Children from about ten upward, and adults new to flying, want a small camera quadcopter, a drone with four rotors, that they can carry in a school bag, fly in a large room or a calm garden, and watch on a phone. They will fly it into walls and furniture, so the blades need protection. It should run on one 3.7 V rechargeable cell, which the buyer swaps between flights and charges outside the drone. Lights should show where it is at dusk. It is flown only in dry weather and carries nothing but its own camera.

This is a cheap product, and cost decides most questions. The maker moulds and assembles plastic toys. Moulds should open straight wherever possible, and assembly is by hand with small screwdrivers.

| Need | Target or limit |
|---|---|
| Yearly volume | 100,000 |
| Mass ready to fly | target 150 g; always under 250 g, the lightest legal class in many markets |
| Size in flight, blades protected | within 420 x 420 x 100 mm |
| Size packed; parts that come off by hand may lie beside it | within 170 x 190 x 100 mm |
| Packing and unpacking | no tools, at most 10 N by hand |
| Power in hover | 17.5 W from 3.7 V |
| Flight time | 0.14 h (8.4 min) |
| Greatest lift | at least 1.2 times the weight, down to 3.5 V |
| Bump against a flat wall | 0.8 m/s without the blades being touched |
| Camera | 720p to a phone, aimed by hand from level to at least 45° down |
| Lights | seen from below and from the side at dusk |
| Service | cell changed without tools, a propeller with one small screwdriver |

---

## What the flight asks for

The mass estimate is 48 g for the body's mouldings, 64 g for four arms with motors, 15 g for rotors, 12 g for guards, 12 g for electronics and 20 g for the cell. That makes 171 g, so each rotor lifts 43 g in hover.

The flight takes 17.5 W x 0.14 h = 2.45 Wh. An 800 mAh cell holds 3.7 x 0.8 = 2.96 Wh, so 83% of it is used. A 600 mAh cell holds 2.2 Wh and falls short even when drained.

## Getting four rotors into a bag

The rotors stand on a 190 mm square with 135 mm propellers, which leaves 55 mm between neighbouring tips.

| Choice | Alternative | Why it loses |
|---|---|---|
| Folding arms | Fixed arms | The pods alone span 190 + 33 = 223 mm; the bag allows 170 mm |
| Front arms 22° ahead of the cross axis, rear arms 46° behind it | All four at 45° | With 51 mm arms, the folded rotor axes on one side lie 16 mm apart, and the pods are 33 mm across |
| 135 mm propeller | 160 mm | Laid along the folded arms, it makes the pack 192 mm long |
| Geared drive | Same motor, direct | 4 mN m in hover needs 7.1 A, which is 18 W of heat in each motor |
| Geared drive | 75 mm propeller, direct | Needs 135/75 = 1.8 times the air power; even without gear loss, the flight drops below 6 min |
| Guards on hooks | Guards on screws | They must come off for the full fold, so packing would need a tool |

The front arms fold 115° backward and the rear ones 136° forward. Their rotor axes then lie 35.4 mm apart, so the pods clear each other by 2.8 mm. The pack is 152 mm wide over the pods and 167 mm long over the propellers.

## Turning a small motor into lift

A propeller needs about 4 mN m at 5,600 rpm to hover. At 7,000 rpm it takes 6.2 mN m and lifts about 66 g. These are estimates to be tested.

An 8.5 x 20 mm coreless motor drives it through 11 and 64 teeth of module 0.3, a ratio of 5.8. At 87% efficiency, the motor's 1.3 mN m gives 1.3 x 5.8 x 0.87 = 6.6 mN m. In hover the motor draws about 1.56 A at 2.48 V, or 3.9 W. Four motors, 1.7 W of electronics and 0.1 W in the transistor of the motors' common supply take 17.3 W. The motors' freewheel diodes, at about 0.4 V, add 4 x 1.56 x (1 - 2.48/3.7) x 0.4 = 0.8 W, which makes 18.1 W.

The motor stands pinion up, so the gears share the lid that closes the pod anyway. One carrier holds the motor and both bushes, and this fixes the 11.25 mm centre distance in a single moulding. It is glass-filled nylon because it grips the can, which sheds 2.45² x 0.36 = 2.2 W at full power. Slots in cup and hood let air past.

The 2 mm steel shaft runs in two bronze bushes, centred 12 mm apart. Lift pulls its head and a washer against the lower bush.

## Holding an arm that must also let go

Each arm turns on a 7 mm post of the bottom shell. An acetal pawl drops into V-notches in the arm's eye. A plastic finger kept bent for months would relax, so a steel coil spring presses the pawl: (13.2 - 10) mm x 7.1 N/mm = 23 N. By lever this puts 23 x 12.8/18 = 16 N on the nose. The arm should let go at about 0.3 N m, or 0.3/0.051 = 6 N at the rotor. The rotor's reaction is at most 6.6 mN m, so flying never moves it.

Four notches serve both fold angles and both sides, so one arm mould fills all four corners.

## Leads through a moving joint

Four 0.9 mm leads pass round the eye's sleeve at 5.1 mm radius, on the side away from the fold. A 136° fold winds on 5.1 x 2.37 = 12 mm, which a bow inside the body supplies. Two ribs 0.7 mm apart pinch the leads in the arm, which keeps a pull off the solder.

An arm plug is rated 3 A against 2.45 A. The battery plug is rated 9 A continuous and 15 A in bursts, against 18.1/3.7 = 4.9 A in hover and 10.3 A in bursts.

The slide switch is good for only 0.5 A and the motors take up to 4 x 2.45 = 9.8 A, so it has to cut them off through a transistor in their common supply. With the switch off, resistors hold the motors' own transistors shut, but one that failed shorted could otherwise still start its rotor in a child's hand. The common transistor isn't in the model's circuit yet, where the cell feeds the motors directly. It must be added to the flight board before release: a P-channel MOSFET of at most 5 mohm with 2.5 V on its gate. A resistor holds it off until the switched supply turns it on through a small transistor. In hover it sheds 6.2² x 0.005 x 2.48/3.7 = 0.13 W. At 3.5 V it takes 8.1 x 0.005 = 0.04 V, which costs about 4 g of lift.

## Keeping blades off the wall

The guard's rail has its inner face at 86.8 mm radius, 19 mm outside the blade tips. Two tongues take the bending and two square hooks the pull; a fingernail lifts the hooks. The tongues are unequal, so a guard can't go in upside down. With guards on, one pair of arms at a time still folds 60°.

## Camera, cell and belly

The camera housing turns on two stubs between the shells. O-rings squeezed from 1 to 0.85 mm hold it where it is set, and sectors stop it at level and at 50° down.

The cell lies in the belly behind a hinged door. Its plug comes out on its leads and is parted outside.

## Pieces at 100,000 a year

Upper and lower halves all meet at one height, 53.5 mm above the feet, so nearly every mould opens straight. Only the leg needs a slide, for its keyed top face.

| Pieces | Material | Process and what it asks |
|---|---|---|
| Shells, top band, tray, door, arms, covers, guards, camera housing | ABS | Injection moulded; walls about 1 mm, drafted ribs, slots formed where the mould halves meet |
| Legs | PC | Injection moulded clear, to carry the lamps' light |
| Carriers | PA6-GF30 | Injection moulded; crush ribs take up scatter in the seats |
| Main gears, pawls | Acetal | Injection moulded; low friction |
| Pinions | PA6 | Injection moulded; teeth in one mould half |
| Propellers, two hands | PP | Injection moulded; bends when it strikes |
| Spinners | ABS | Injection moulded, then plated |
| Rotor shafts | Steel 23MnB4 | Cold headed, hardened, ground |
| Bushes | Sintered bronze | Pressed and sintered; holds oil |
| Pawl springs | Spring steel | Coiled |
| Flight and lamp boards | FR4 | Etched and reflowed |
| Barometer foam | Foam | Die cut |

Motors, camera and video modules, cell, switch, plugs, O-rings, washers and 38 tapping screws of 1.7 mm are bought.

## Building and repairing it

1. Build each drive: bushes, shaft and gear in the carrier, then the motor with its pinion from below.
2. Screw leg and lamp board to the arm, drop in the drive, lay the leads and screw on the cover.
3. Fit door, switch, tray, video module and flight board to the bottom shell, then the pawls.
4. Press the arms on their posts, add the camera and plug in the leads.
5. Screw the band to the top shell and close the body.
6. Fit propellers, spinners and guards, then the cell.

The arm cover ends 0.4 mm outside the body. A motor or gear is therefore reached with the body shut, by one propeller screw and two cover screws.

## Check against the brief

| Target | Verdict |
|---|---|
| 100,000 a year | Met in the choice of processes; tooling and labour not costed |
| Mass | 150 g missed: about 171 g with guards. Under 250 g met. Will the buyer take 171 g and what stiffer guards add? Without guards it would still be 171 - 12 = 159 g, and the walls are already about 1 mm |
| Size in flight | Met: 370 x 365 x 87 mm |
| Size packed | Met: 152 x 167 x 87 mm, guards off |
| Packing by hand | No tools: met. About 6 N at the rotor: to be tested, as is the force on the guards' hooks |
| 17.5 W in hover | Missed by estimate: 18.1 W. Transistors must replace the freewheel diodes to save most of their 0.8 W; even then the loss in shunts, plugs and leads, not counted here, outweighs the 17.5 - 17.3 = 0.2 W left, so the target is still missed. Will the buyer allow about 18 W? 2 g more in the guards costs another (17.3 - 1.7) x ((173/171)^1.5 - 1) = 0.3 W |
| 0.14 h | To be tested; at 18.1 W it takes 86% of a new cell |
| Lift 1.2 times the weight | To be tested; estimate 225 g at 3.5 V, or 1.3 times |
| 0.8 m/s bump | Missed at the rails' ends: at 5 N, 55 mJ needs 2 x 55/5 = 22 mm of give, and the webs there stand only 84.4 - 67.5 = 17 mm from the blade tips. To be tested at the rail's middle; 55 mJ, against an estimated 70 mJ. Met nose, side or tail first, a wall strikes rails near their softer ends |
| Camera | Met: 720p module, level to 50° down |
| Lights | Four lamps shining down clear legs; brightness to be tested |
| Service | Cell met: door opens by hand. Propeller: one screw under each spinner; whether the spinner, pressed on over eight ribs, pulls off by hand is to be tested |

I accept these weak spots, except the first and the last. The first must be mended before moulds are ordered; the model still has the soft guards:

- The guard is softer away from its middle. About 5 N on the rail's end, or 2 N straight up, brings its stays to the blades. A wall met askew strikes one rail alone, so the guards must be stiffened until a rail's end takes the whole 55 mJ before the stays touch; this adds mass. The stays' depth and run have still to be worked out, and the hover power leaves nothing for it, even once the diodes' loss is gone.
- An open arm pushed the wrong way marks its stop above about 15 N at the pod.
- The pods are open to dust and water.
- With the switch on, a motor transistor that fails shorted runs its rotor until the switch is slid off; without the common transistor, even that doesn't stop it. This stays open: the controller must also be able to shut the common transistor when a shunt shows current that it hasn't called for.

design.py (build123d, millimetres) builds the pieces and their assembly, and ends with product, the parts list, where each made piece names the folder of its shop programs. Part 1 of 3:

FILE: design.py
"""Xiang Yu folding camera quadcopter with four geared brushed drives."""

import math
from functools import cache

from build123d import *


# ---- Layout: nose toward -y, feet on z = 0
ROTOR_PITCH = 190
FRONT_SWEEP, REAR_SWEEP = -22, 46    # the right arms' headings from +x
SEAM = 53.5                          # where all upper and lower halves meet
WALL = 1.0
DRAFT = 1.0
PLAY = 0.1

# ---- Arm: x runs outward from the rotor's axis, heights as in the product
ARM_HALF, ARM_LOW, ARM_HIGH = 6.5, 48, 57.6
PIVOT_X, EYE_R = -51, 7
FRONT_FOLD, REAR_FOLD = 115, 136     # both end along the body
COVER_END = -42.6                    # outside the root, so that the cover lifts off with the body shut
POD_R, LID_R, LID_TOP, LID_CROWN = 16.3, 14.9, 63.6, 65.2
COLLAR_R, COLLAR_FOOT, COLLAR_TOP, COLLAR_NOTCHES = 6, 6.9, 67.4, 6
POD_FLOOR = 32
# Cup, from its floor up: height, inboard end, half width there, centre and radius of the round side
CUP_ROWS = [(POD_FLOOR, -16.3, 5.5, -7.6, 6.9), (36, -18.6, 5.6, -5.8, 9.2), (40.5, -21.3, 5.7, -3.9, 11.4),
            (45, -25.2, 5.8, -2.3, 13.3), (49, -31.5, 5.9, -1.1, 14.8), (SEAM, -33, 6, 0, 16.1)]
# Motor hood: height, inboard end, half width there, half width at the lid
HOOD_ROWS = [(56, -22.4, 5.2, 10), (66.2, -19.8, 3.6, 7.4), (67.8, -18, 2.6, 5.6)]
HOOD_END, HOOD_CORNER = -4, 2.4
CUP_SLOTS = [(-14.4, 37.4, 50.2), (-8, 38.6, 49.6)]    # x, from, to
SLOT_W, HOOD_SLOT_LOW = 1.6, 60.4
TRUSS_X, TRUSS_PITCH, TRUSS_BAYS, TRUSS_DEEP = -39.2, 3.55, 5, 0.5
BEAM_SCREW, NOSE_SCREW = (-28.5, 0), (12.3, 0)
ARM_SEAT = 49.4                      # under the heads of the arm's screws

# ---- Body
ROOT_TIP, ROOT_HALF = -43, 9.8       # along and across its arm
ROOT_LOW, BELLY, BELLY_HALF = 45.8, 43.4, 18
SIDE_TOP, SIDE_LOW, BROW_R = 77, 42.5, 4
# Right half of the outline, run by run: (x, y) at the seam, at SIDE_TOP and at SIDE_LOW. The root tips join the runs.
NOSE_RUN = [((0, -88.4), (0, -82), (0, -78)), ((17, -87.6), (16, -81), (16, -78.5)), ((33, -86.4), (31, -79.5), (32, -80.5))]
FLANK_RUN = [((44, -63.2), (41, -68.4), (42.6, -66.4)), ((31, -55), (26, -60), (27.5, -58.5)), ((25.6, -42), (19.4, -45), (20.8, -44)),
             ((23.6, -22), (17.2, -13), (18, -22))]
WAIST = ((22.6, -3), (16.4, 20), (17.6, 1))
HAUNCH_RUN = [((34, 15.5), (25, 30), (29, 19)), ((51, 36), (43.4, 41.6), (48.4, 38.4))]
TAIL_RUN = [((45, 59.4), (47.5, 54.2), (46.8, 57)), ((30, 53), (31, 46), (31, 49.4)), ((15, 51), (15, 43), (15, 46.6)), ((0, 50.6), (0, 42), (0, 46))]
# Height of the back: one row for each y, one column for each x
CROWN_X = (0, 9, 18, 28, 40, 56, 76)
CROWN_ROWS = {-90: (54.6, 54.6, 54.4, 54.4, 54.6, 56.4, 56), -86: (59.4, 59.2, 58.2, 57.4, 57.8, 59, 58.6), -82: (62.3, 62, 61, 59.9, 59.7, 60.1, 59.4),
              -76: (64.9, 64.6, 63.4, 61.9, 60.8, 60.4, 59.5), -66: (67.7, 67.2, 65.1, 62.6, 61, 60.2, 59.5), -54: (69.8, 69.1, 65.9, 62, 60.2, 59.5, 59),
              -40: (71.9, 71.2, 67, 62, 60, 59.5, 59), -22: (74, 73.2, 68.4, 62.6, 60, 59.5, 59), -4: (75.2, 74.4, 69.4, 63.4, 60.4, 59.5, 59),
              14: (75.7, 75, 70.6, 64.6, 61.4, 60, 59.5), 28: (75.6, 75.1, 72, 65.8, 62.2, 60.5, 59.8), 38: (74, 73.6, 71.2, 65.8, 62.5, 60.8, 60),
              48: (68, 67.8, 66.6, 63.9, 62.1, 60.9, 60.2), 60: (62, 62, 62, 61.6, 61.2, 60.8, 60.2), 74: (60, 60, 60, 60, 60.2, 60.4, 60)}
BAND_EDGE = [(18.6, -91), (13.5, -77), (10.8, -60), (9.2, -25), (8.2, 10), (7.6, 44)]

CHANNEL = [(-68, 64), (-50, 66.3), (-30, 66.3), (-12, 70.1), (28, 70.1), (47, 64.6)]    # (y, z) of the floor under the band
CHANNEL_WINDOWS = [(-66, -38.4, 14.6), (-28, 16.8, 14.6), (23.2, 42, 13.4)]    # from y, to y, width
BAND_SCREWS = [(-35, 66.3), (20, 70.1)]
BAND_RESTS = [(11.1, -62.6), (10.4, -54), (9.9, -45.4), (8.7, -8)]    # ribs under the band's edges
CHEEK_SCREWS = [(s * 9.8, -70.6) for s in (1, -1)]    # they draw the band's nose down on the bottom shell
BAND_GATE_Y = -75.2                  # on a cheek's edge, over a notch that clears its stub
LOUVRE_Y, LOUVRE_PITCH, LOUVRES, LOUVRE_L, LOUVRE_W = -60.5, 4.3, 5, 16.5, 1.7
CHIN_HALF, CHIN_END = 17.2, -70      # the grooves that carry the band's edges on round the chin
SHELL_SCREWS = [(s * x, y) for x, y in ((20.4, -80.6), (22, -50), (33.1, 21)) for s in (1, -1)]
SHELL_SEAT = 50.3
TOP_GATE = (SHELL_SCREWS[4][0] - 1.3, SHELL_SCREWS[4][1])    # on the end of a boss, over a notch that clears its stub
SEAM_RIBS = [(2, 0.72), (2, 0.93), (3, 0.15), (5, 0.25), (5, 0.41)]    # run of the outline and share of it, right half
SEAM_RIB_T, SEAM_RIB_L, SEAM_RIB_LEAD = 1.1, 2.6, 1.1
FLOOR = BELLY + WALL
OPENINGS = (15, 24, 24, 15)          # how far each root is open behind its pivot

# ---- Tapping screws 1.7 and their bosses
SCREW_D, HEAD_D, HEAD_H = 1.7, 3.2, 1.4
PILOT_D, CLEAR_D, BOSS_D, WELL_D, WEB = 1.35, 1.9, 3.6, 3.8, 1.1
LEG_PILOT_D = 1.4                    # wider, or the polycarbonate would craze

# ---- Fold pivot and detent
POST_D, POST_TAPER, EYE_BORE, SLEEVE_D = 7, 0.24, 7.15, 9
SHELF, SIDE_END = 52, 2.7            # the leads lie on the shelf; the arm's sides end this far outboard of the pivot
NOTCH_ANGLE, NOTCH_AT, NOTCH_FLANK = 180 + FRONT_FOLD / 2, 5.85, 50
NOTCH_MOUTH, NOTCH_LEAD, EYE_CHAMFER = 1.2, 1.2, 0.6    # the eye's lead-ins reach behind a pawl that lies on its keeper
NOTCHES = [s * (NOTCH_ANGLE - fold) for fold in (FRONT_FOLD, REAR_FOLD) for s in (1, -1)]
DETENT_LOW, DETENT_H, DETENT_X, DETENT_L, DETENT_PIN_D, NOSE_R = 48.1, 3.7, 6.6, 18, 4, 0.4
DETENT_TOP, DETENT_BACK, DETENT_PIN_TOP = DETENT_LOW + DETENT_H, 7.25, 54.6
SPRING_SEAT, SPRING_TURN, DETENT_POCKET = (11, -5.2), -37.5, (9.3, -3.8)
SPRING_D, SPRING_WIRE, SPRING_COILS, SPRING_L, SPRING_FREE = 4.2, 0.7, 8, 10, 13.2    # 7.1 N/mm: 23 N in a notch, 27 N between them
KEEPER_Y, STOP_T, STOP_H, STOP_SPAN = -9.6, 1.6, 2.6, (7.4, 12.2)    # the ribs that the folded arm meets
SILL = ARM_LOW - 0.3                 # the lower edge of a root's opening
BUTT_SPAN, BUTT_R, APRON_Y = (3.2, 7.2), 0.25, 3    # the open stop along its arm, the radius at its foot, and its apron's reach past the arm's middle
BUTT_CORE = (4.1, 7.4)               # along and across the arm: where the pocket in a front butt starts
LEAD_D, LEAD_R, LEAD_Z = 0.9, 5.1, 54.1    # the four leads of an arm stand on edge round the sleeve
GRIP_X, GRIP_Z, GRIP_GAP = -37, 53.5, 0.7    # two cross ribs pinch the leads here, side by side
FORK_X, FORK_Y, FORK_TOP, FORK_GAP = -21, -4.2, 57, 1.2    # from the pivot; the leads slide in this fork
FENCE_TOP = 61

# ---- Drive
MODULE, PINION_TEETH, GEAR_TEETH, SHIFT, DEDENDUM = 0.3, 11, 64, 0.3, 1.4
PINION_THINNED, GEAR_THINNED = 0.02, 0.09    # together the backlash
MOTOR_X = -MODULE * (PINION_TEETH + GEAR_TEETH) / 2
MOTOR_D, MOTOR_L, MOTOR_SHAFT, MOTOR_FACE = 8.5, 20, 1, 58.5    # 8520 coreless motor
MOTOR_SEAT, MOTOR_REST = 10, MOTOR_FACE - MOTOR_L - 0.2
MOTOR_SHAFT_L = 5                    # its straight knurl stands 0.04 over the diameter and takes up the scatter of the pinion's bore
PINION_LOW, PINION_H, PINION_POINT, PINION_PRESS = 59.2, 3.6, 0.8, 0.05
PINION_BORE = MOTOR_FACE + MOTOR_SHAFT_L - PINION_LOW
PINION_TOP = PINION_BORE + 0.8
GEAR_LOW, GEAR_W, GEAR_NECK, GEAR_HUB, GEAR_FLATS, GEAR_TOP = 59.9, 2.4, 5.4, 4.4, 3.2, 77.1
BUSH_D, BUSH_L, TOWER_LOW, TOWER_TOP = 5, 2, 44, 58
SHAFT_D, JOURNAL_D, SHAFT_HEAD_D, SHAFT_HEAD_H, SHAFT_L, JOURNAL_L = 2, 1.96, 3.6, 0.9, 28.3, 14.4
KNURL_D, KNURL_L, KNURL_PRESS = 1.8, 6.5, 0.06    # knurled, the shaft's end still passes the bushes
END_PLAY, WASHER_T = 0.2, 0.3
SHAFT_LOW = TOWER_LOW - END_PLAY / 2 - WASHER_T
PLATE_T, EAR_X, EAR_Y = 1.2, 4.9, 9.4
PRESS, RIB_PRESS = 0.03, 0.2         # interference on the diameter: smooth seats, and over crush ribs
LEAD_IN, STUB_ROOM = 0.3, 0.3        # chamfers, and the room left over a gate

# ---- Leg: height, inboard face, outboard face, half width
LEG_ROWS = [(0, -2.6, 1.8, 5.3), (30.8, -15.1, -6.2, 6.2)]
LEG_WALL, LEG_COLLAR, SOLE_RISE, GUSSET_LOW, LEG_SCREW = 1.05, 30.2, 2, 21, -7
LEG_KEYS = [(-5.6, 3.6), (-5.6, -3.6)]
LAMP_Z, LAMP_T, LAMP_L, LAMP_W, LAMP_END = 34.2, 0.8, 13.6, 7, 5.4
LAMP_PADS = [(-6.4, 2.1), (-6.4, -2.1)]

# ---- Guard: a rail on two pairs of stays
GUARD_R, GUARD_Z, GUARD_SPAN = 88.4, 70, 47
RAIL_W, RAIL_H, RAIL_END = 3.2, 2.1, 1.4
WEB_SPAN, WEB_W, WEB_T, WEB_DROP = 15, 4, 1.1, 1    # the webs that stiffen the rail's ends
STAY_W, STAY_DEPTHS = 2, {15.4: 2.6, 21: 3.1, 40: 3.2, 63: 2.9, GUARD_R: 1.9}    # radius: depth
YOKE_R, YOKE_LOW, YOKE_END, YOKE_OPEN = 14.3, 50.6, 8.2, 6.2
TONGUES, TONGUE_TIP = [(7.4, 9.4), (-7.4, -10.4)], 3.4    # from y, to y: unequal, so the guard won't go in upside down
PRONG_R, PRONG_T, CATCH_X, CATCH_Y, BARB = 14.9, 1.2, -3, 14.1, 0.8    # square hooks behind the cup's shoulders
TAB_X, TAB_Y = -6.6, 16              # a fingernail lifts the hook here
BULKHEAD_X = YOKE_END - PLAY - WALL  # the yoke butts on it
# Radius; then sideways offset and height of the outer stay, and of the inner stay
STAY_ROWS = [(15.4, 0.7, 52, -0.7, 52), (21, 1.1, 52.1, -1.6, 52.2), (30, 2.6, 52.7, -4.6, 53.2), (40, 4.4, 53.6, -7.6, 55), (52, 6, 55, -9.6, 58.2),
             (63, 6.8, 57.2, -10, 61.8), (72, 4.9, 61.6, -8.4, 65.2), (81, 2.3, 67.2, -5.6, 68.6), (GUARD_R, 0.2, GUARD_Z, -3.2, GUARD_Z)]

# ---- Propeller
PROP_D = 135
BLADE_Z = 72.9
# Blade: radius, chord, angle and thickness
BLADE_ROWS = [(3, 5.2, 24, 2), (9, 8, 28, 1.6), (16, 13.6, 24, 1.3), (25, 17.6, 20, 1.1), (36, 17.4, 15, 1), (48, 15, 12, 0.95),
              (58, 12.2, 10, 0.9), (64.5, 9, 9, 0.85), (PROP_D / 2 - 0.1, 5, 8.5, 0.85)]
PROP_POSES = (45, -22.5, 67.5, 0)    # from each arm's heading
HUB_D, NECK_D, HUB_LOW, HUB_TOP = 8.6, 7.2, 68, 76.5
SPINNER_D, SPINNER_H = 8.8, 10.5
SPIGOT_D, SPIGOT_TOP = 6.2, GEAR_TOP + STUB_ROOM + WEB    # inside the spinner
SPINNER_BORE, SPIGOT_RIBS, SPIGOT_RIB_D, SPIGOT_PRESS = 6.3, 8, 1, 0.16    # the spigot's soft ribs crush in the spinner

# ---- Camera: z is the line of sight, x the pivot
CAMERA_Y, CAMERA_R, CAMERA_NOSE = -78.7, 9, 9
CAMERA_POSE, CAMERA_TRAVEL = 40, 50  # degrees below level
LENS_D, SENSOR_W, SENSOR_FRONT, SENSOR_BACK = 7, 8, 4.4, -0.2    # M7 lens
NOTCH_HALF = CAMERA_R + 0.4
STUB_D, SADDLE_X, SECTOR_R, RING_GAP = 3, 14.85, 6, 0.85
CAMERA_PEG_Y, CAMERA_PEG_D, FLEX_Y = 5.9, 1.6, -2.6

# ---- Battery bay, boards and switch
CELL_W, CELL_L, CELL_T, CELL_FRONT = 25, 43, 9, -20.5    # 902540 pouch
BAY_HALF, BAY_REAR, TRAY_Z, CELL_PLAY = 13, 35.5, 54.2, 0.4    # the cell has room to swell
BAY_VENTS = [(-17, 2), (6, 20)]      # from y, to y
DOOR_HALF, DOOR_Y, DOOR_PIN_D = 13.6, -22, 2
DOOR_DROP, DOOR_SWING, GRIP_AT = 0.8, 178, 47    # the pins lie below the belly, so that the door folds flat on its grip
DOOR_Z = BELLY - DOOR_DROP
TROUGH_X, TROUGH_END, TROUGH_LOW = DOOR_HALF + 0.2, DOOR_HALF + 2, DOOR_Z - DOOR_PIN_D / 2 - WALL - 1.5 * PLAY
LATCH_Y, LATCH_HALF, LATCH_TOP, LATCH_GAP, LATCH_CATCH, LATCH_LEAN = 37.4, 5.3, 55.4, 2.5, 0.8, 1.2
LATCH_T, LATCH_TAB, LATCH_RIM = 1.4, 1.2, 1.8    # 4 N at the tab frees it; the rims beside the tab stand further out than it does
HATCH_END = LATCH_Y + 2 * LATCH_T + LATCH_GAP + 0.2
BOARD_Z, BOARD_T, BOARD_HALF, BOARD_FRONT, BOARD_REAR = 58.6, 0.8, 18.8, -12, 33
BOARD_SCREWS = [(s * 16.2, y) for y in (-1, 21.8) for s in (1, -1)]
# Sockets, four poles, side entry: x, y of the mouth and turn; one for each arm, then the video link's
SOCKETS = [(12.3, BOARD_FRONT, 0), (9.8, BOARD_REAR, 180), (-9.8, BOARD_REAR, 180), (-12.3, BOARD_FRONT, 0), (0, BOARD_FRONT, 0)]
JST_EH, JST_PH = (2.5, 12.5, 8.2, 4.2), (2, 9.9, 7.6, 4.8)    # pitch, width, length, height
JST_PH_UPRIGHT, SWITCH_SOCKET_Y, SWITCH_PIN_Y = (2, 5.9, 6, 4.5), -3.2, -0.4    # two poles, top entry; y of its front face and of its pins
POWER_Y, POWER_PITCH, POWER_LEAD_D = 30, 3, 1.6    # where the battery socket's leads are soldered in; AWG 22, silicone
POWER_W, POWER_T, POWER_SOCKET_L, POWER_PLUG_L = 6.6, 3.8, 7, 4.5    # BT2.0 battery plug
POWER_HALF, POCKET_Y = (POWER_SOCKET_L + POWER_PLUG_L) / 2, 33.3    # the mated pair lies across the bay, behind the cell
AERIAL_PAD, BAROMETER = (-16.6, 14), (12.4, 10)
FOAM_W, FOAM_T, FOAM_POCKET = 7, 2, 3
VIDEO_Y, VIDEO_Z, VIDEO_W, VIDEO_L, VIDEO_HOLES = -51, 49.5, 30, 22, 12.4
SWITCH_Y, SWITCH_L, SWITCH_W, SWITCH_H, SWITCH_TRAVEL = -31, 8.5, 3.7, 3.5, 2    # SS12D00G2
TRAY_SCREWS = [(s * 7, SWITCH_Y) for s in (1, -1)]
KNOB, KNOB_L, TAG_PITCH, TAG_L = 1.5, 2, 2.5, 3.5


def tan(degrees):
    return math.tan(math.radians(degrees))


def polar(radius, degrees):
    return radius * math.cos(math.radians(degrees)), radius * math.sin(math.radians(degrees))


# Front right, rear right, rear left, front left; each arm folds toward its +y (1) or -y (-1) side
ARM_NAMES = ("front right", "rear right", "rear left", "front left")
ARM_PLACES = [Pos(sx * ROTOR_PITCH / 2, sy * ROTOR_PITCH / 2) * Rot(0, 0, heading)
              for sx, sy, heading in ((1, -1, FRONT_SWEEP), (1, 1, REAR_SWEEP), (-1, 1, 180 - REAR_SWEEP), (-1, -1, 180 - FRONT_SWEEP))]
HANDS = (1, -1, 1, -1)
FOLDS = (FRONT_FOLD, REAR_FOLD, REAR_FOLD, FRONT_FOLD)
PIVOTS = [place * Pos(PIVOT_X, 0) for place in ARM_PLACES]


def spot(place, x, y, z=0.0):
    """A point of a placed piece, in the product's frame."""
    return tuple((place * Pos(x, y, z)).position)


def slab(x0, x1, y0, y1, z0, z1):
    return Solid.make_box(abs(x1 - x0), abs(y1 - y0), abs(z1 - z0), Plane((min(x0, x1), min(y0, y1), min(z0, z1))))


def prism(corners, way):
    return Solid.extrude(Face(Wire.make_polygon(corners)), way)


def rod(x, y, z0, z1, d):
    return Solid.make_cylinder(d / 2, abs(z1 - z0), Plane((x, y, min(z0, z1))))


def cross_rod(x0, x1, y, z, d):
    return Solid.make_cylinder(d / 2, abs(x1 - x0), Plane((min(x0, x1), y, z), z_dir=(1, 0, 0)))


def peg(x, y, root, tip, d, draft=DRAFT):
    """A drafted boss, or the pin that cores a hole: d across at its tip."""
    return Solid.make_cone(d / 2 + abs(tip - root) * tan(draft), d / 2, abs(tip - root), Plane((x, y, root), z_dir=(0, 0, tip - root)))


def spigot(x, y, root, tip, d, draft=DRAFT):
    """A peg with a lead-in."""
    with BuildPart() as part:
        add(peg(x, y, root, tip, d, draft) if draft else rod(x, y, root, tip, d))
        chamfer(part.faces().sort_by(Axis.Z)[-1 if tip > root else 0].edges(), LEAD_IN)
    return part.solid()


def mouth(x, y, z, inward, d):
    """The lead-in of a hole that starts at z and runs up (1) or down (-1)."""
    return peg(x, y, z - inward * PLAY, z + inward * (LEAD_IN + PLAY), d - PLAY / 2, 40)


def pad(x0, x1, y0, y1, root, tip, draft=0.6):
    """A drafted rib or block, with these sizes at its tip."""
    grow, up = abs(tip - root) * tan(draft), 1 if tip > root else -1
    w, l = abs(x1 - x0), abs(y1 - y0)
    corner = (min(x0, x1) - grow, max(y0, y1) + grow if up > 0 else min(y0, y1) - grow, root)
    return Solid.make_wedge(w + 2 * grow, abs(tip - root), l + 2 * grow, grow, grow, grow + w, grow + l, Plane(corner, x_dir=(1, 0, 0), z_dir=(0, -up, 0)))


def curve(points):
    """A spline that lofts evenly to others of as many points."""
    return Edge.make_spline([Vector(p) for p in points], parameters=list(range(len(points)))) if len(points) > 2 else Edge.make_line(*points)


def one(shape):
    """The largest solid of a boolean's result."""
    return max(shape.solids(), key=lambda s: s.volume)


def root_corner(arm, side):
    """A corner of a root's tip at the seam, at SIDE_TOP and at SIDE_LOW."""
    return tuple(spot(ARM_PLACES[arm], ROOT_TIP - back, side * (ROOT_HALF - narrow))[:2] for back, narrow in ((0, 0), (3, 4.6), (0.6, 2)))


def outline_runs():
    """The body's outline, anticlockwise, as runs from corner to corner."""
    other = lambda run: [tuple((-x, y) for x, y in station) for station in reversed(run)]
    a, b, c, d = root_corner(0, -1), root_corner(0, 1), root_corner(1, -1), root_corner(1, 1)
    nose, tail = [*NOSE_RUN, a], [d, *TAIL_RUN]
    right = [[a, b], [b, *FLANK_RUN, WAIST], [WAIST, *HAUNCH_RUN, c], [c, d]]
    return [other(nose)[:-1] + nose, *right, tail + other(tail)[1:], *(other(run) for run in reversed(right))]


def outline(z, wall):
    """The body's side at height z, less a wall."""
    def at(station, height):
        seam, top, low = (Vector(*p) for p in station)
        t = (SEAM - height) / (SEAM - SIDE_LOW)
        return seam + (top - seam) * ((height - SEAM) / (SIDE_TOP - SEAM)) if z > SEAM else seam + (low - seam) * (0.5 * t + 0.5 * t ** 3)

    runs = []
    for run in outline_runs():
        points, inward = [at(s, z) for s in run], []
        line = curve(points)
        for k, station in enumerate(run):
            along = line.tangent_at(k / (len(run) - 1) if k in (0, len(run) - 1) else points[k])
            normal = Vector(-along.Y, along.X)
            inward.append((normal, wall * math.hypot(1, (at(station, z + 0.5) - at(station, z - 0.5)).dot(normal))))
        runs.append((points, inward))
    corners = []
    for (_, before), (points, after) in zip(runs[-1:] + runs, runs):
        (m, p), (n, q) = before[-1], after[0]
        corners.append(points[0] + Vector(p * n.Y - q * m.Y, q * m.X - p * n.X) / (m.X * n.Y - m.Y * n.X))
    return [[corners[k], *(p + n * w for p, (n, w) in zip(points[1:-1], inward[1:-1])), corners[(k + 1) % len(runs)]] for k, (points, inward) in enumerate(runs)]


def outline_wire(z, wall, drawn_at=None):
    return Wire([curve([(p.X, p.Y, drawn_at or z) for p in run]) for run in outline(z, wall)])


def smooth(xs, values, x):
    """The value at x on a smooth curve through a table."""
    k = max(0, min(sum(v <= x for v in xs) - 1, len(xs) - 2))

    def slope(i):
        if i in (0, len(xs) - 1):
            return (values[k + 1] - values[k]) / (xs[k + 1] - xs[k])
        p, q = xs[i] - xs[i - 1], xs[i + 1] - xs[i]
        return ((values[i] - values[i - 1]) * q / p + (values[i + 1] - values[i]) * p / q) / (p + q)

    h = xs[k + 1] - xs[k]
    t = (x - xs[k]) / h
    return (1 - t) ** 2 * ((1 + 2 * t) * values[k] + t * h * slope(k)) + t * t * ((3 - 2 * t) * values[k + 1] + (t - 1) * h * slope(k + 1))


def crown_z(x, y):
    across = [-v for v in CROWN_X[:0:-1]] + list(CROWN_X)
    return smooth(list(CROWN_ROWS), [smooth(across, row[:0:-1] + row, x) for row in CROWN_ROWS.values()], y)


@cache
def crown(wall):
    """All that lies under the body's back, less a wall."""
    def point(x, y):
        normal = Vector(crown_z(x - 0.5, y) - crown_z(x + 0.5, y), crown_z(x, y - 0.5) - crown_z(x, y + 0.5), 1).normalized()
        return Vector(x, y, crown_z(x, y)) - normal * wall

    fore, aft = min(CROWN_ROWS), max(CROWN_ROWS)
    grid = [[point(CROWN_X[-1] * i / 12, fore + (aft - fore) * (j / 30) ** 1.25) for i in range(-12, 13)] for j in range(31)]
    return Solid.extrude(Face.make_surface_from_array_of_points(grid, tol=0.02, min_deg=3, max_deg=3), (0, 0, -30))


@cache
def top_skin(wall):
    """The top shell's outside (wall 0) or a room within it, which runs past the seam."""
    sides = Solid.make_loft([outline_wire(SEAM + 1e-6, wall, SEAM - wall / 2), outline_wire(SIDE_TOP, wall)], ruled=True)
    back = ROOT_TIP - 1.4 * wall
    bevels = [place * prism([(back + 1, -15, ARM_HIGH - 0.2), (back + 1, -15, 68), (back - 6, -15, 68), (back - 6, -15, ARM_HIGH + 5)], (0, 30, 0)) for place in ARM_PLACES]
    shell = one(sides & crown(wall))
    brow = [edge for edge in shell.edges() if edge.center().Y < CAMERA_Y and edge.center().Z > SEAM + 1 and edge.length > 20]
    return one(shell.fillet(BROW_R - wall, brow).cut(*bevels))


@cache
def bottom_skin(wall):
    """The bottom shell's outside (wall 0) or a room within it. The underside is."""
    levels = [SEAM + (SIDE_LOW - SEAM) * k / 4 for k in range(1, 5)]
    sides = Solid.make_loft([outline_wire(SEAM, wall, SEAM + wall / 2), *(outline_wire(z, wall) for z in levels)])
    keel = [(BELLY_HALF, BELLY), (2 * BELLY_HALF, ROOT_LOW), (90, ROOT_LOW), (90, SIDE_TOP)]
    return one(sides & prism([(x, -100, z + wall) for x, z in keel + [(-x, z) for x, z in reversed(keel)]], (0, 200, 0)))


def band_plan(grow):
    """The top band's outline as a drafted, upright prism."""
    def plan(z):
        out = grow + (z - CHANNEL[1][1]) * tan(DRAFT)
        edge = [(x + out, y) for x, y in BAND_EDGE[:-1]] + [(BAND_EDGE[-1][0] + out, BAND_EDGE[-1][1] + out)]
        sides = [Edge.make_spline([Vector(s * x, y, z) for x, y in edge], parameters=[y for _, y in BAND_EDGE]) for s in (1, -1)]
        return Wire([*sides, *(Edge.make_line(sides[0] @ t, sides[1] @ t) for t in (0, 1))])

    return Solid.make_loft([plan(SEAM - 3), plan(SIDE_TOP + 1)], ruled=True)


def tangent_angle(end, half, centre, radius):
    """Where the straight side of a pod's section leaves its round side."""
    return math.degrees(math.atan2(half, end - centre) - math.acos(radius / math.hypot(end - centre, half)))


def egg(z, end, half, centre, radius):
    x, y = polar(radius, tangent_angle(end, half, centre, radius))
    sides = Wire.make_polygon([(centre + x, y, z), (end, half, z), (end, -half, z), (centre + x, -y, z)], close=False)
    return Wire([Edge.make_three_point_arc((centre + x, -y, z), (centre + radius, 0, z), (centre + x, y, z)), *sides.edges()])


def beam(wall, z_seam, z_far):
    """One half of the arm's beam with its eye, from the seam outward."""
    with BuildPart() as part:
        with BuildSketch(Plane.XY.offset(z_seam)):
            with Locations((PIVOT_X, 0)):
                Circle(EYE_R - wall)
                Rectangle(-PIVOT_X - 22, 2 * (ARM_HALF - wall), align=(Align.MIN, Align.CENTER))
        extrude(amount=z_far - z_seam, taper=DRAFT)
    return part.solid()


@cache
def cup_skin(wall):
    sections = []
    for k, (z, end, half, centre, radius) in enumerate(CUP_ROWS):
        a, b = CUP_ROWS[max(k - 1, 0)], CUP_ROWS[min(k + 1, len(CUP_ROWS) - 1)]
        inset = lambda rise: wall * math.hypot(1, rise / (b[0] - a[0]))
        round_side = inset((b[4] - a[4]) + (b[3] - a[3]) / 2)
        sections.append(egg(z + wall / 2 * (z == SEAM), end + 1.2 * inset(b[1] - a[1]), half - 1.1 * wall, centre, radius - round_side))
    bowl = Solid.make_loft(sections)
    if wall:
        bowl = one(bowl - slab(-40, 20, -20, 20, 0, POD_FLOOR + wall))
    return one(bowl + beam(wall, SEAM + wall / 2, ARM_LOW + wall))


@cache
def lid_skin(wall):
    base = SEAM - wall / 2
    with BuildPart() as drum:
        with BuildSketch(Plane.XZ) as profile:
            Polygon((0, base), (POD_R - wall, base), (LID_R - wall, LID_TOP + 0.2 - 0.9 * wall), (COLLAR_FOOT - 1.3 * wall, LID_CROWN - wall),
                    (COLLAR_R - 1.3 * wall, COLLAR_TOP - wall), (0, COLLAR_TOP - wall), align=None)
            fillet(profile.vertices().sort_by(Axis.X)[-2], 1.6 - wall)
        revolve(axis=Axis.Z)
    x, y = polar(POD_R - 0.15 - wall, tangent_angle(*CUP_ROWS[-1][1:]))
    end, half = CUP_ROWS[-1][1], CUP_ROWS[-1][2] - wall
    with BuildPart() as deck:
        with BuildSketch(Plane.XY.offset(base)):
            Polygon((x, y), (end, half), (end, -half), (x, -y), align=None)
        extrude(amount=ARM_HIGH - 1.5 * wall - base, taper=8)
    sections = []
    for k, (z, back, narrow, wide) in enumerate(HOOD_ROWS):
        z, back, narrow, wide = z - wall * (1, 0.6, 1)[k], back + wall * (0.8, 0.9, 0.5)[k], narrow - wall * (0.6, 0.6, 0.3)[k], wide - wall * (0.8, 0.9, 0.5)[k]
        corners = [(HOOD_END - 2 * k - wall, wide), (back + 4, narrow + 2.6), (back, narrow)]
        section = Face(Wire.make_polygon([(x, y, z) for x, y in corners] + [(x, -y, z) for x, y in reversed(corners)]))
        sections.append(section.fillet_2d(HOOD_CORNER - 0.7 * wall, section.vertices().sort_by(Axis.X)[:4]).outer_wire())
    return one(drum.solid().fuse(deck.solid(), Solid.make_loft(sections, ruled=True), beam(wall, base, ARM_HIGH - 1.5 * wall)))


# ---------------------------------------------------------------- body
def root_openings(z0=SILL, z1=ARM_HIGH + 0.3):
    """Where each arm leaves its root and swings."""
    return [place * prism([(x, -hand * ARM_HALF, z) for x, z in ((14, z0), (14, z1), (3 - back, z1), (-back, SEAM), (3 - back, z0))], (0, hand * 24, 0))
            for place, hand, back in zip(PIVOTS, HANDS, OPENINGS)]


def thrust_ring(root, tip, outside):
    return peg(0, 0, root, tip, outside) - peg(0, 0, tip, root, outside - 2 * WALL - 0.2)


def open_stop(arm):
    """A butt inside the root's end wall that lies flat on the open arm's side. An apron, level with the sill, ties it to the post.
    The front roots are wider, so their butts are cored out."""
    s, top, far = -HANDS[arm], ARM_LOW + STOP_H, 2 * EYE_R
    face = [(ARM_HALF - (SEAM - z) * tan(DRAFT), z) for z in (SILL, top)]
    with BuildPart() as butt:
        with BuildSketch(Plane.YZ) as section:
            Polygon(*[(s * y, z) for y, z in ((far, BELLY), (far, top), *reversed(face), (0, SILL), (0, BELLY))][::s], align=None)
            fillet(section.vertices().sort_by_distance((s * face[0][0], SILL))[0], BUTT_R)
        extrude(amount=far)
        add(pad(*BUTT_SPAN, 0, s * far, BELLY, top), mode=Mode.INTERSECT)
        add(pad(0, BUTT_SPAN[1], -s * APRON_Y, s * far, BELLY, SILL))
        if ARM_NAMES[arm].startswith("front"):
            add(pad(BUTT_CORE[0], far, s * BUTT_CORE[1], s * far, top, SILL), mode=Mode.SUBTRACT)
    return PIVOTS[arm] * butt.solid()


def folded_place(arm):
    """x runs along the folded arm."""
    return PIVOTS[arm] * Rot(0, 0, HANDS[arm] * FOLDS[arm])


def fold_stop(arm):
    """A rib of the top shell, from the folded arm's side to the socket of the pawl's pin."""
    along, aside, _ = spot(folded_place(arm).inverse() * detent_place(arm), DETENT_X, -HANDS[arm] * DETENT_L)
    return folded_place(arm) * pad(along - 0.6, along + 0.6, HANDS[arm] * ARM_HALF, aside, 66, ARM_HIGH - STOP_H)


def detent_place(arm):
    """x points from the pivot through the detent's nose; the pawl runs along -y, or along +y where the arm's hand is -1."""
    return PIVOTS[arm] * Rot(0, 0, HANDS[arm] * NOTCH_ANGLE)


def spring_place(arm):
    """x runs along the spring, from its seat on the pawl."""
    return detent_place(arm) * Pos(SPRING_SEAT[0], HANDS[arm] * SPRING_SEAT[1], DETENT_LOW + DETENT_H / 2) * Rot(0, 0, HANDS[arm] * SPRING_TURN)


def detent_seat(arm):
    """The pawl's rest and keeper, and the spring's cradle, tied to the shell's wall.
    The keeper holds the pawl until the arm is in, and backs the lower stop of the folded arm."""
    hand, low, r = HANDS[arm], BELLY - DETENT_LOW - DETENT_H / 2, SPRING_D / 2 + PLAY
    keeper = detent_place(arm) * pad(0, DETENT_X - 0.1, hand * (KEEPER_Y - STOP_T / 2), hand * (KEEPER_Y + STOP_T / 2), BELLY, ARM_LOW + STOP_H)
    stop = folded_place(arm) * pad(*STOP_SPAN, hand * (ARM_HALF - 0.3), hand * (ARM_HALF + STOP_T - 0.2), BELLY, ARM_LOW + STOP_H)
    swept = folded_place(arm) * pad(0, 20, PLAY - ARM_HALF, ARM_HALF - PLAY, SEAM, ARM_LOW - PLAY, DRAFT)
    saddle = pad(SPRING_L - 4, SPRING_L - 3, -hand * (r + WALL), hand * 9, low, r - 1) - cross_rod(0, SPRING_L, 0, 0, 2 * r) - slab(0, SPRING_L, -r, r, 0, r)
    cradle = [saddle, pad(SPRING_L + 0.05, SPRING_L + 1.25, -hand * (r + WALL), hand * 9, low, r), pad(SPRING_L - 3.5, SPRING_L + 0.5, -hand * (r + 0.1), -hand * (r + WALL - 0.05), low, r - 1.1)]
    foot = folded_place(arm) * pad(STOP_SPAN[1] - STOP_T + 0.2, STOP_SPAN[1] - 0.2, hand * 2, hand * (ARM_HALF + 7), BELLY, ARM_LOW - 4 * PLAY)
    return [one(keeper + stop - swept), foot, detent_place(arm) * peg(DETENT_X, -hand * DETENT_L, BELLY, DETENT_LOW, DETENT_PIN_D + 1.4, 3), *(spring_place(arm) * solid for solid in cradle)]


def lead_fork(arm):
    """Keeps an arm's leads off the pawl and the screw sockets while the shells are closed."""
    y = HANDS[arm] * FORK_Y
    return PIVOTS[arm] * (pad(FORK_X - 0.6, FORK_X + 0.6, y - HANDS[arm] * 2.9, y + HANDS[arm] * 1.8, BELLY, FORK_TOP)
                          - pad(FORK_X - 2, FORK_X + 2, y - FORK_GAP / 2, y + FORK_GAP / 2, FORK_TOP + 1, SHELF))


def seam_places():
    """On the inside of the seam, with x pointing inward."""
    runs, places = outline(SEAM, WALL), []
    for run, share in SEAM_RIBS:
        line = curve([(p.X, p.Y, 0) for p in runs[run]])
        at, along = line @ share, line % share
        places += [Pos(s * at.X, at.Y) * Rot(0, 0, math.degrees(math.atan2(along.X, -s * along.Y))) for s in (1, -1)]
    return places


def seam_rib():
    """Laps the bottom shell's wall, which its slope leads into line."""
    tip = SHELL_SEAT + WEB
    slope = prism([(x, -2, z) for x, z in ((PLAY, SEAM), (-2, SEAM), (-2, tip), (SEAM_RIB_LEAD, tip))], (0, 4, 0))
    return pad(-0.4, SEAM_RIB_L, -SEAM_RIB_T / 2, SEAM_RIB_T / 2, 66, tip, 0.5) - slope


def saddles(root):
    """Half of the bearing for each of the camera's stubs, with a lead-in for its O-ring."""
    down = math.copysign(1, root - SEAM)
    lead = lambda s: prism([(s * x, CAMERA_Y - 5, SEAM + down * z) for x, z in ((SADDLE_X + LEAD_IN, 0), (SADDLE_X - LEAD_IN, 0), (SADDLE_X - LEAD_IN, 4 * LEAD_IN))], (0, 10, 0))
    return [pad(s * SADDLE_X, s * (SADDLE_X + 1.2), CAMERA_Y - 3.3, CAMERA_Y + 3.3, root, SEAM, 0.5).cut(cross_rod(0, s * 20, CAMERA_Y, SEAM, STUB_D + 2 * PLAY), lead(s)) for s in (1, -1)]


def cheeks(root):
    """Half of the wall on each side of the camera."""
    return [pad(s * (NOTCH_HALF + 0.2), s * (NOTCH_HALF + 0.2 + WALL), -95, CHEEK_SCREWS[0][1] - 1.2, root, SEAM) - cross_rod(0, s * 20, CAMERA_Y, SEAM, STUB_D + 4 * PLAY) for s in (1, -1)]


def under_channel(drop):
    """All that lies under the floor of the band's channel, lowered by drop."""
    side = [(y, z - drop) for y, z in CHANNEL] + [(CHANNEL[-1][0], BELLY), (CHANNEL[0][0], BELLY)]
    return prism([(-25, y, z) for y, z in side], (50, 0, 0))


def make_top_shell():
    pivots = [spot(place, 0, 0)[:2] for place in PIVOTS]
    pins = [spot(detent_place(arm), DETENT_X, -hand * DETENT_L)[:2] for arm, hand in enumerate(HANDS)]
    channel = one(band_plan(PLAY + WALL) - under_channel(WALL) - slab(-25, 25, -100, CHANNEL[0][0], BELLY, 80))
    rings = [place * thrust_ring(63, ARM_HIGH + PLAY, SLEEVE_D + 0.4) for place in PIVOTS]
    rests = [pad(s * (CHANNEL_WINDOWS[0][2] / 2 + 0.2), s * (x + 2), y - 0.5, y + 0.5, SEAM, crown_z(x, y - 0.5) - WALL - 1.5 * PLAY) for x, y in BAND_RESTS for s in (1, -1)]
    socket_low, socket_d = DETENT_TOP + 1.5 * PLAY, DETENT_PIN_D - 0.65
    with BuildPart() as room:
        add(top_skin(WALL))
        add(root_openings())
        add([channel, *rings, *saddles(66)], mode=Mode.SUBTRACT)
    with BuildPart() as pilots:
        add([peg(x, y, SHELL_SEAT, 68, PILOT_D - 0.3, 0.55) for x, y in SHELL_SCREWS + pivots])
        add([peg(x, y, socket_low - 1, 68, socket_d - 0.28, 0.5) + mouth(x, y, socket_low, 1, socket_d) for x, y in pins])
        add([top_skin(WALL).fuse(slab(-80, 80, -100, 80, BELLY, SEAM))], mode=Mode.INTERSECT)
    with BuildPart() as bosses:
        add([spigot(x, y, 70, SHELL_SEAT + WEB, BOSS_D) for x, y in SHELL_SCREWS + pivots])
        add([peg(x, y, 66, socket_low, socket_d + 1.8, 0.5) for x, y in pins] + [fold_stop(arm) for arm in range(len(PIVOTS))])
        # A finger over each spring keeps it in its cradle
        add([spring_place(arm) * pad(SPRING_L - 4, SPRING_L - 1, -0.5, 0.5, 16, SPRING_D / 2 + 2 * PLAY) for arm in range(len(PIVOTS))])
        add([place * seam_rib() for place in seam_places()])
        add([top_skin(WALL / 2).fuse(slab(-80, 80, -100, 80, BELLY, SEAM))], mode=Mode.INTERSECT)
    with BuildPart() as shell:
        add(top_skin(0))
        add(room.part, mode=Mode.SUBTRACT)
        add(band_plan(PLAY).cut(under_channel(0), *rests), mode=Mode.SUBTRACT)
        add(bosses.part)
        add(pilots.part, mode=Mode.SUBTRACT)
        add([rod(0, y, z - 2, z + 1, CLEAR_D) for y, z in BAND_SCREWS], mode=Mode.SUBTRACT)
        with BuildSketch(Plane.XY.offset(SEAM)):
            for fore, aft, width in CHANNEL_WINDOWS:
                with Locations((0, (fore + aft) / 2)):
                    RectangleRounded(width, aft - fore, 2)
        extrude(amount=SIDE_TOP - SEAM, mode=Mode.SUBTRACT)
    return shell.part


def band_windows():
    """The camera's notch and the louvres."""
    with BuildPart() as windows:
        with BuildSketch(Plane.XY.offset(SEAM - 2)):
            with Locations((0, CAMERA_Y - 9.6)):
                Circle(NOTCH_HALF)
            with Locations(*[(0, LOUVRE_Y + k * LOUVRE_PITCH) for k in range(LOUVRES)]):
                SlotOverall(LOUVRE_L, LOUVRE_W)
        extrude(amount=SIDE_TOP - SEAM + 2)
    return windows.part


def make_top_band():
    with BuildPart() as room:
        add(top_skin(WALL))
        add([peg(0, y, SIDE_TOP, z, BOSS_D) - rod(0, y, z, z + 4.6, PILOT_D) for y, z in BAND_SCREWS] + cheeks(66), mode=Mode.SUBTRACT)
        add([peg(x, y, 68, SEAM, BOSS_D) - rod(x, y, SEAM, SEAM + 6, PILOT_D) for x, y in CHEEK_SCREWS], mode=Mode.SUBTRACT)
    with BuildPart() as band:
        add(top_skin(0))
        add(band_plan(0), mode=Mode.INTERSECT)
        add(room.part, mode=Mode.SUBTRACT)
        add(band_windows(), mode=Mode.SUBTRACT)
    return band.part


def belly_windows(top):
    """Camera notch, battery hatch, the switch's slot and the vents under the video module."""
    with BuildPart() as windows:
        with BuildSketch(Plane.XY.offset(BELLY - 2)):
            with Locations((0, DOOR_Y - 1.3)):
                Rectangle(2 * TROUGH_X, LATCH_Y + LATCH_T + 0.2 - DOOR_Y + 1.3, align=(Align.CENTER, Align.MIN))
            with Locations((0, HATCH_END)):
                Rectangle(2 * LATCH_HALF + 0.6, 6, align=(Align.CENTER, Align.MAX))
            with Locations((0, SWITCH_Y)):
                Rectangle(KNOB + SWITCH_TRAVEL + 0.8, KNOB + 0.6)
            with Locations((0, VIDEO_Y)), GridLocations(3, 0, 7, 1):
                SlotOverall(18, SLOT_W, rotation=90)
        extrude(amount=top - BELLY + 2)
        with BuildSketch(Plane.XY.offset(BELLY - 2)):
            with Locations((0, CAMERA_Y - 9.8)):
                SlotCenterToCenter(12, 2 * NOTCH_HALF, rotation=90)
        extrude(amount=SEAM - BELLY + 3)
    return windows.part


def pin_troughs(grow=0.0):
    """The door's pins drop into these from inside."""
    r = DOOR_PIN_D / 2 + PLAY + grow
    return [cross_rod(s * DOOR_HALF, s * (TROUGH_END + grow), DOOR_Y, DOOR_Z, 2 * r) + slab(s * DOOR_HALF, s * (TROUGH_END + grow), DOOR_Y - r, DOOR_Y + r, DOOR_Z, FLOOR + 0.5)
            for s in (1, -1)]


def screw_well(x, y, seat, top=SEAM):
    """The hole for a screw from below: the head's well, the shank's hole and the socket for the other half's boss, which opens at top."""
    return peg(x, y, POD_FLOOR - 2, seat, WELL_D).fuse(rod(x, y, seat, seat + WEB, CLEAR_D), peg(x, y, top + 1, seat + WEB, WELL_D), mouth(x, y, top, -1, WELL_D))


def detent_pin(arm):
    """The pawl turns on its foot; its tip stands in the top shell."""
    x, y, _ = spot(detent_place(arm), DETENT_X, -HANDS[arm] * DETENT_L)
    return peg(x, y, DETENT_LOW - 0.5, DETENT_TOP - PLAY, DETENT_PIN_D - 0.07, 0.5) + spigot(x, y, DETENT_TOP - 1, DETENT_PIN_TOP, DETENT_PIN_D - 0.8, 0.5)


def detent_core(arm):
    """The hole that keeps the pin's wall even."""
    return detent_place(arm) * peg(DETENT_X, -HANDS[arm] * DETENT_L, DETENT_PIN_TOP, ROOT_LOW + WALL, 1.3, 0.7)

def make_bottom_shell():
    pivots, post_top = [spot(place, 0, 0)[:2] for place in PIVOTS], ARM_HIGH - 0.2
    inside = [peg(x, y, BELLY, SEAM, WELL_D + 2 * WALL) for x, y in SHELL_SCREWS + CHEEK_SCREWS] + saddles(BELLY) + cheeks(BELLY)
    for arm, place in enumerate(PIVOTS):
        inside += [place * thrust_ring(BELLY, ARM_LOW - PLAY, 2 * (EYE_R - WALL - 0.3)), open_stop(arm), *detent_seat(arm)]
    for s in (1, -1):
        inside += [pad(s * (SADDLE_X - 2.1), s * (SADDLE_X - 0.9), CAMERA_Y + way * 4.3, CAMERA_Y + way * 5.5, BELLY, SEAM) for way in (1, -1)]
        inside.append(peg(s * VIDEO_HOLES, VIDEO_Y, BELLY, VIDEO_Z, BOSS_D) - rod(s * VIDEO_HOLES, VIDEO_Y, FLOOR, VIDEO_Z, PILOT_D))
    inside += [pad(x + math.copysign(1.2, x), math.copysign(24, x), y - 0.5, y + 0.5, BELLY, SEAM - 4) for x, y in BOARD_SCREWS]
    inside.append(pad(-SWITCH_L / 2 - 1.1, SWITCH_L / 2 + 1.1, SWITCH_Y - SWITCH_W / 2 - 1.1, SWITCH_Y + SWITCH_W / 2 + 1.1, BELLY, FLOOR + 2.8)
                  - slab(-SWITCH_L / 2 - PLAY, SWITCH_L / 2 + PLAY, SWITCH_Y - SWITCH_W / 2 - PLAY, SWITCH_Y + SWITCH_W / 2 + PLAY, BELLY, SEAM))
    grooves = [slab(s * CHIN_HALF - 0.25, s * CHIN_HALF + 0.25, -95, CHIN_END, BELLY - 1, SEAM + 1) - bottom_skin(0.2) for s in (1, -1)]
    # The front arms' leads pass inside these fences
    fences = [pad(x - math.copysign(3.6, x), x - math.copysign(2.6, x), y - 1.2, y + 1.2, FLOOR - 0.2, FENCE_TOP, 0.5) for x, y in SHELL_SCREWS[2:4]]
    with BuildPart() as room:
        add(bottom_skin(WALL))
        add(root_openings())
        add(inside, mode=Mode.SUBTRACT)
    with BuildPart() as forks:
        add([lead_fork(arm) for arm in range(len(PIVOTS))])
        add([bottom_skin(WALL / 2).fuse(slab(-80, 80, -100, 80, SEAM - 1, SIDE_TOP))], mode=Mode.INTERSECT)
    with BuildPart() as shell:
        add(bottom_skin(0))
        add([room.part, *grooves, belly_windows(FLOOR + 0.5)], mode=Mode.SUBTRACT)
        add([pad(s * (TROUGH_X + 0.1), s * (TROUGH_END + WALL), DOOR_Y - 2.2, DOOR_Y + 2.2, BELLY, TROUGH_LOW, 2) for s in (1, -1)])
        add([pad(s * (LATCH_HALF + 0.8), s * (LATCH_HALF + 0.8 + WALL), LATCH_Y + LATCH_T + 0.7, HATCH_END + 2.4, BELLY, BELLY - LATCH_RIM, 3) for s in (1, -1)])
        add(pin_troughs(), mode=Mode.SUBTRACT)
        add([spigot(x, y, ROOT_LOW + WALL / 2, post_top, POST_D - POST_TAPER, 0.7) for x, y in pivots])
        add([forks.part, *fences, *map(detent_pin, range(len(PIVOTS)))])
        add([detent_core(arm) for arm in range(len(PIVOTS))], mode=Mode.SUBTRACT)
        add([peg(x, y, FLOOR - WALL / 2, TRAY_Z, BOSS_D) for x, y in BOARD_SCREWS + TRAY_SCREWS])
        add([screw_well(x, y, SHELL_SEAT) for x, y in SHELL_SCREWS] + [screw_well(x, y, SHELL_SEAT, post_top) for x, y in pivots], mode=Mode.SUBTRACT)
        add([peg(x, y, POD_FLOOR, SEAM - WEB, WELL_D) + rod(x, y, SEAM - WEB, SEAM, CLEAR_D) for x, y in CHEEK_SCREWS], mode=Mode.SUBTRACT)
        add(pad(NOTCH_HALF, NOTCH_HALF + 2, BAND_GATE_Y - 0.8, BAND_GATE_Y + 0.8, SEAM + 1, SEAM - STUB_ROOM), mode=Mode.SUBTRACT)
        add(peg(*TOP_GATE, SHELL_SEAT + WEB + PLAY, SHELL_SEAT + WEB - STUB_ROOM, 1.8) & rod(*SHELL_SCREWS[4], BELLY, SEAM, WELL_D - PLAY), mode=Mode.SUBTRACT)
        add([peg(x, y, TRAY_Z, FLOOR + 3, PILOT_D - 0.15, 0.7) for x, y in BOARD_SCREWS + TRAY_SCREWS], mode=Mode.SUBTRACT)
    return shell.part


def make_battery_tray():
    """Roof and walls of the battery bay. It carries the flight board."""
    front, rear, low, cell_end = DOOR_Y - 2.6, BAY_REAR, FLOOR + PLAY / 2, CELL_FRONT + CELL_L + CELL_PLAY
    pair_front, pair_top = POCKET_Y - POWER_T / 2 - 2 * PLAY, FLOOR + POWER_W + 2 * PLAY
    with BuildPart() as tray:
        with BuildSketch(Plane.XY.offset(TRAY_Z)):
            with Locations((0, (front + rear) / 2)):
                Rectangle(2 * (BAY_HALF + WALL + 0.3), rear - front + 2 * WALL + 0.6)
            with Locations(*BOARD_SCREWS, *TRAY_SCREWS):
                Circle(2.6)
            with Locations((0, front)):
                Rectangle(2 * TRAY_SCREWS[0][0] + 1, front - SWITCH_Y + 2.4, align=(Align.CENTER, Align.MAX))
            with Locations((0, 1.5)), GridLocations(12.4, 22, 2, 2):
                RectangleRounded(10.4, 20.2, 2, mode=Mode.SUBTRACT)
            with Locations((0, POWER_Y - 1)):
                RectangleRounded(POWER_W + 1.2, 7, 1, mode=Mode.SUBTRACT)
            with Locations((0, POWER_Y)), GridLocations(20.2, 0, 2, 1):
                RectangleRounded(4.6, 9.6, 1.5, mode=Mode.SUBTRACT)
            with Locations((0, SWITCH_Y)):
                Rectangle(SWITCH_L - 3, 7, mode=Mode.SUBTRACT)
            with Locations(*TRAY_SCREWS):
                Circle(CLEAR_D / 2, mode=Mode.SUBTRACT)
        extrude(amount=WALL)
        for s in (1, -1):
            add(pad(s * BAY_HALF, s * (BAY_HALF + WALL), front - WALL, rear + WALL, TRAY_Z, low))
            add(pad(s * (BAY_HALF - 2), s * (BAY_HALF + 0.5), cell_end, cell_end + WALL, TRAY_Z, FLOOR + 2))
            add(pad(s * (SWITCH_L / 2 - 1.2), s * (SWITCH_L / 2 - 0.2), SWITCH_Y - 1.6, SWITCH_Y + 1.6, TRAY_Z, FLOOR + SWITCH_H))
            # Corners that keep the mated plug in place against the door; it drops out with the cell
            add(pad(s * (POWER_HALF - 1.2), s * (POWER_HALF + 1.2), pair_front - WALL, rear + 0.5, TRAY_Z, pair_top - 1.2)
                - pad(-POWER_HALF - 2 * PLAY, POWER_HALF + 2 * PLAY, pair_front, rear + 1, FLOOR, pair_top, 5))
        add(pad(-BAY_HALF - 0.5, BAY_HALF + 0.5, front - WALL, front, TRAY_Z, low) - pad(4 - BAY_HALF, BAY_HALF - 4, front - 2 * WALL, front + WALL, BELLY, TRAY_Z - 2, 3))
        add(pad(-BAY_HALF - 0.5, BAY_HALF + 0.5, rear, rear + WALL, TRAY_Z, FLOOR + 2))
        add([pad(-2 * BAY_HALF, 2 * BAY_HALF, fore, aft, BELLY, TRAY_Z - 2, 3) for fore, aft in BAY_VENTS], mode=Mode.SUBTRACT)
        add(pad(-6, 6, CELL_FRONT - CELL_PLAY - WALL, CELL_FRONT - CELL_PLAY, TRAY_Z, FLOOR + 4))
        add([peg(x, y, TRAY_Z + WALL, BOARD_Z, BOSS_D + 0.4) for x, y in BOARD_SCREWS])
        add([rod(x, y, TRAY_Z, BOARD_Z, CLEAR_D) for x, y in BOARD_SCREWS], mode=Mode.SUBTRACT)
        add([pad(s * (TROUGH_X + 0.1), s * (TROUGH_END - 0.2), DOOR_Y - 0.8, DOOR_Y + 0.8, TRAY_Z + WALL / 2, DOOR_Z + DOOR_PIN_D / 2 + PLAY) for s in (1, -1)])
    return tray.part


def latch_width():
    return pad(0.3 - LATCH_HALF, LATCH_HALF - 0.3, LATCH_Y - 2, HATCH_END + 3, BELLY - 2, LATCH_TOP + 1, DRAFT)


def make_battery_door():
    """Hinged at the front."""
    leaf, lean, bend, tab = LATCH_Y + LATCH_T + LATCH_GAP, 0.15, LATCH_TOP - 2, BELLY - LATCH_TAB
    middle = (LATCH_Y + lean + leaf + LATCH_T - LATCH_LEAN) / 2
    with BuildPart() as latch:
        with BuildSketch(Plane.YZ):
            with BuildLine():
                outer = ThreePointArc((LATCH_Y + lean, bend), (middle, LATCH_TOP), (leaf + LATCH_T - LATCH_LEAN, bend))
                inner = ThreePointArc((LATCH_Y + LATCH_T + lean, bend), (middle, LATCH_TOP - LATCH_T - 0.05), (leaf - LATCH_LEAN, bend))
                Polyline(outer @ 0, (LATCH_Y, FLOOR), (LATCH_Y + LATCH_T, FLOOR), inner @ 0)
                Polyline(outer @ 1, (leaf + LATCH_T - 0.3, FLOOR + 3), (HATCH_END + LATCH_CATCH, FLOOR + 0.7), (HATCH_END + LATCH_CATCH, FLOOR + 1.5 * PLAY),
                         (leaf + LATCH_T, FLOOR), (leaf + LATCH_T, tab), (leaf, tab), inner @ 1)
            make_face()
        extrude(amount=LATCH_HALF, both=True)
        add(latch_width(), mode=Mode.INTERSECT)
    r, ajar = DOOR_PIN_D / 2, math.radians(180 - DOOR_SWING)
    grip_h = DOOR_DROP + (DOOR_DROP + GRIP_AT * math.sin(ajar)) / math.cos(ajar)
    with BuildPart() as door:
        with BuildSketch(Plane.XY.offset(BELLY)):
            half = [(BAY_HALF - 0.3, DOOR_Y - r), (BAY_HALF - 0.3, DOOR_Y + r + 0.2), (DOOR_HALF, DOOR_Y + r + 1), (DOOR_HALF, LATCH_Y + LATCH_T)]
            Polygon(*half, *[(-x, y) for x, y in reversed(half)], align=None)
        extrude(amount=WALL)
        for s in (1, -1):
            add(cross_rod(s * (BAY_HALF - 3.3), s * (TROUGH_END - PLAY), DOOR_Y, DOOR_Z, DOOR_PIN_D))
            add(slab(s * (BAY_HALF - 3.3), s * (BAY_HALF - 0.3), DOOR_Y - r, DOOR_Y + r, DOOR_Z, BELLY))
        add(pad(-6, 6, DOOR_Y + GRIP_AT, DOOR_Y + GRIP_AT + WALL, BELLY, BELLY - grip_h, 2))
        add(latch.part)
    return door.part


# ---------------------------------------------------------------- arm
def cup_slots():
    """Widest half way up, where the mould's halves pass each other."""
    side = lambda x, z0, z1, way: [(x + way * (SLOT_W / 2 - less), z) for less, z in ((0.4, z0), (0.1, z0 + 0.4), (-0.05, (z0 + z1) / 2), (0.1, z1 - 0.4), (0.4, z1))][::way]
    return [prism([(x, s * 4, z) for x, z in side(*slot, 1) + side(*slot, -1)], (0, s * 16, 0)) for slot in CUP_SLOTS for s in (1, -1)]


def eye_window():
    """The back of the eye is open above its shelf, so that no edge meets the leads at any fold."""
    return pad(PIVOT_X - 12, PIVOT_X + SIDE_END, -12, 12, ARM_HIGH + 1, SHELF)


def eye_notch(angle):
    """A V for the pawl's nose. Its mouth pushes the pawl back as the arm goes down its post."""
    deep = 2 + NOTCH_LEAD
    wide = deep / tan(NOTCH_FLANK)
    v = lambda at, z: Wire.make_polygon([(at, 0, z), (at + deep, wide, z), (at + deep, -wide, z)])
    sections = [v(NOTCH_AT - NOTCH_LEAD, ARM_LOW - PLAY), v(NOTCH_AT, ARM_LOW + NOTCH_MOUTH), v(NOTCH_AT, SHELF + PLAY)]
    return Pos(PIVOT_X, 0) * Rot(0, 0, angle) * Solid.make_loft(sections, ruled=True)


def eye_chamfer():
    """On the eye's lower rim, from notch to notch round its back. It pushes back the pawl's flank beside the nose."""
    foot, rim, low, half = EYE_R - EYE_CHAMFER - 2 * PLAY, EYE_R + PLAY, ARM_LOW - PLAY, NOTCH_ANGLE - FRONT_FOLD
    with BuildPart() as ring:
        with BuildSketch(Plane.XZ.rotated((0, 0, half))):
            Polygon((foot, low), (rim, low), (rim, low + rim - foot), align=None)
        revolve(axis=Axis.Z, revolution_arc=360 - 2 * half)
    return Pos(PIVOT_X, 0) * ring.part


def shoulder(s, inset, z0, z1):
    """All that lies outside the cup's shoulder for one of the guard's hooks, or outside its inner face."""
    def plan(z):
        y = CATCH_Y - inset - (SEAM - z) * tan(DRAFT) * (1 if inset else -1)
        back = CATCH_X - (SEAM - z) * tan(DRAFT) if inset else TAB_X - 0.4
        return Wire.make_polygon([(x, s * v, z) for x, v in ((YOKE_END, y - 2), (YOKE_END - 4.6, y), (back, y), (back, 20), (YOKE_END, 20))])

    return Solid.make_loft([plan(z0), plan(z1)], ruled=True)


def guard_notch():
    """The room for the guard's yoke and prongs."""
    return slab(YOKE_END, 25, -20, 20, YOKE_LOW - PLAY, SEAM + 1).fuse(*(shoulder(s, 0, YOKE_LOW - PLAY, SEAM + 1) for s in (1, -1)),
                                                                      *(slab(TAB_X - 0.4, CATCH_X - 0.1, s * 12.5, s * 20, YOKE_LOW - PLAY, SEAM + 1) for s in (1, -1)))


def floor_holes():
    """The lamp's window, the leg's keys and its screw."""
    return [slab(-14, LEG_SCREW - 3, -3, 3, POD_FLOOR - 1, POD_FLOOR + WALL + 0.1), rod(LEG_SCREW, 0, POD_FLOOR - 1, LAMP_Z, CLEAR_D),
            *(rod(x, y, POD_FLOOR - 1, POD_FLOOR + WALL + 0.1, 1.7) for x, y in LEG_KEYS)]
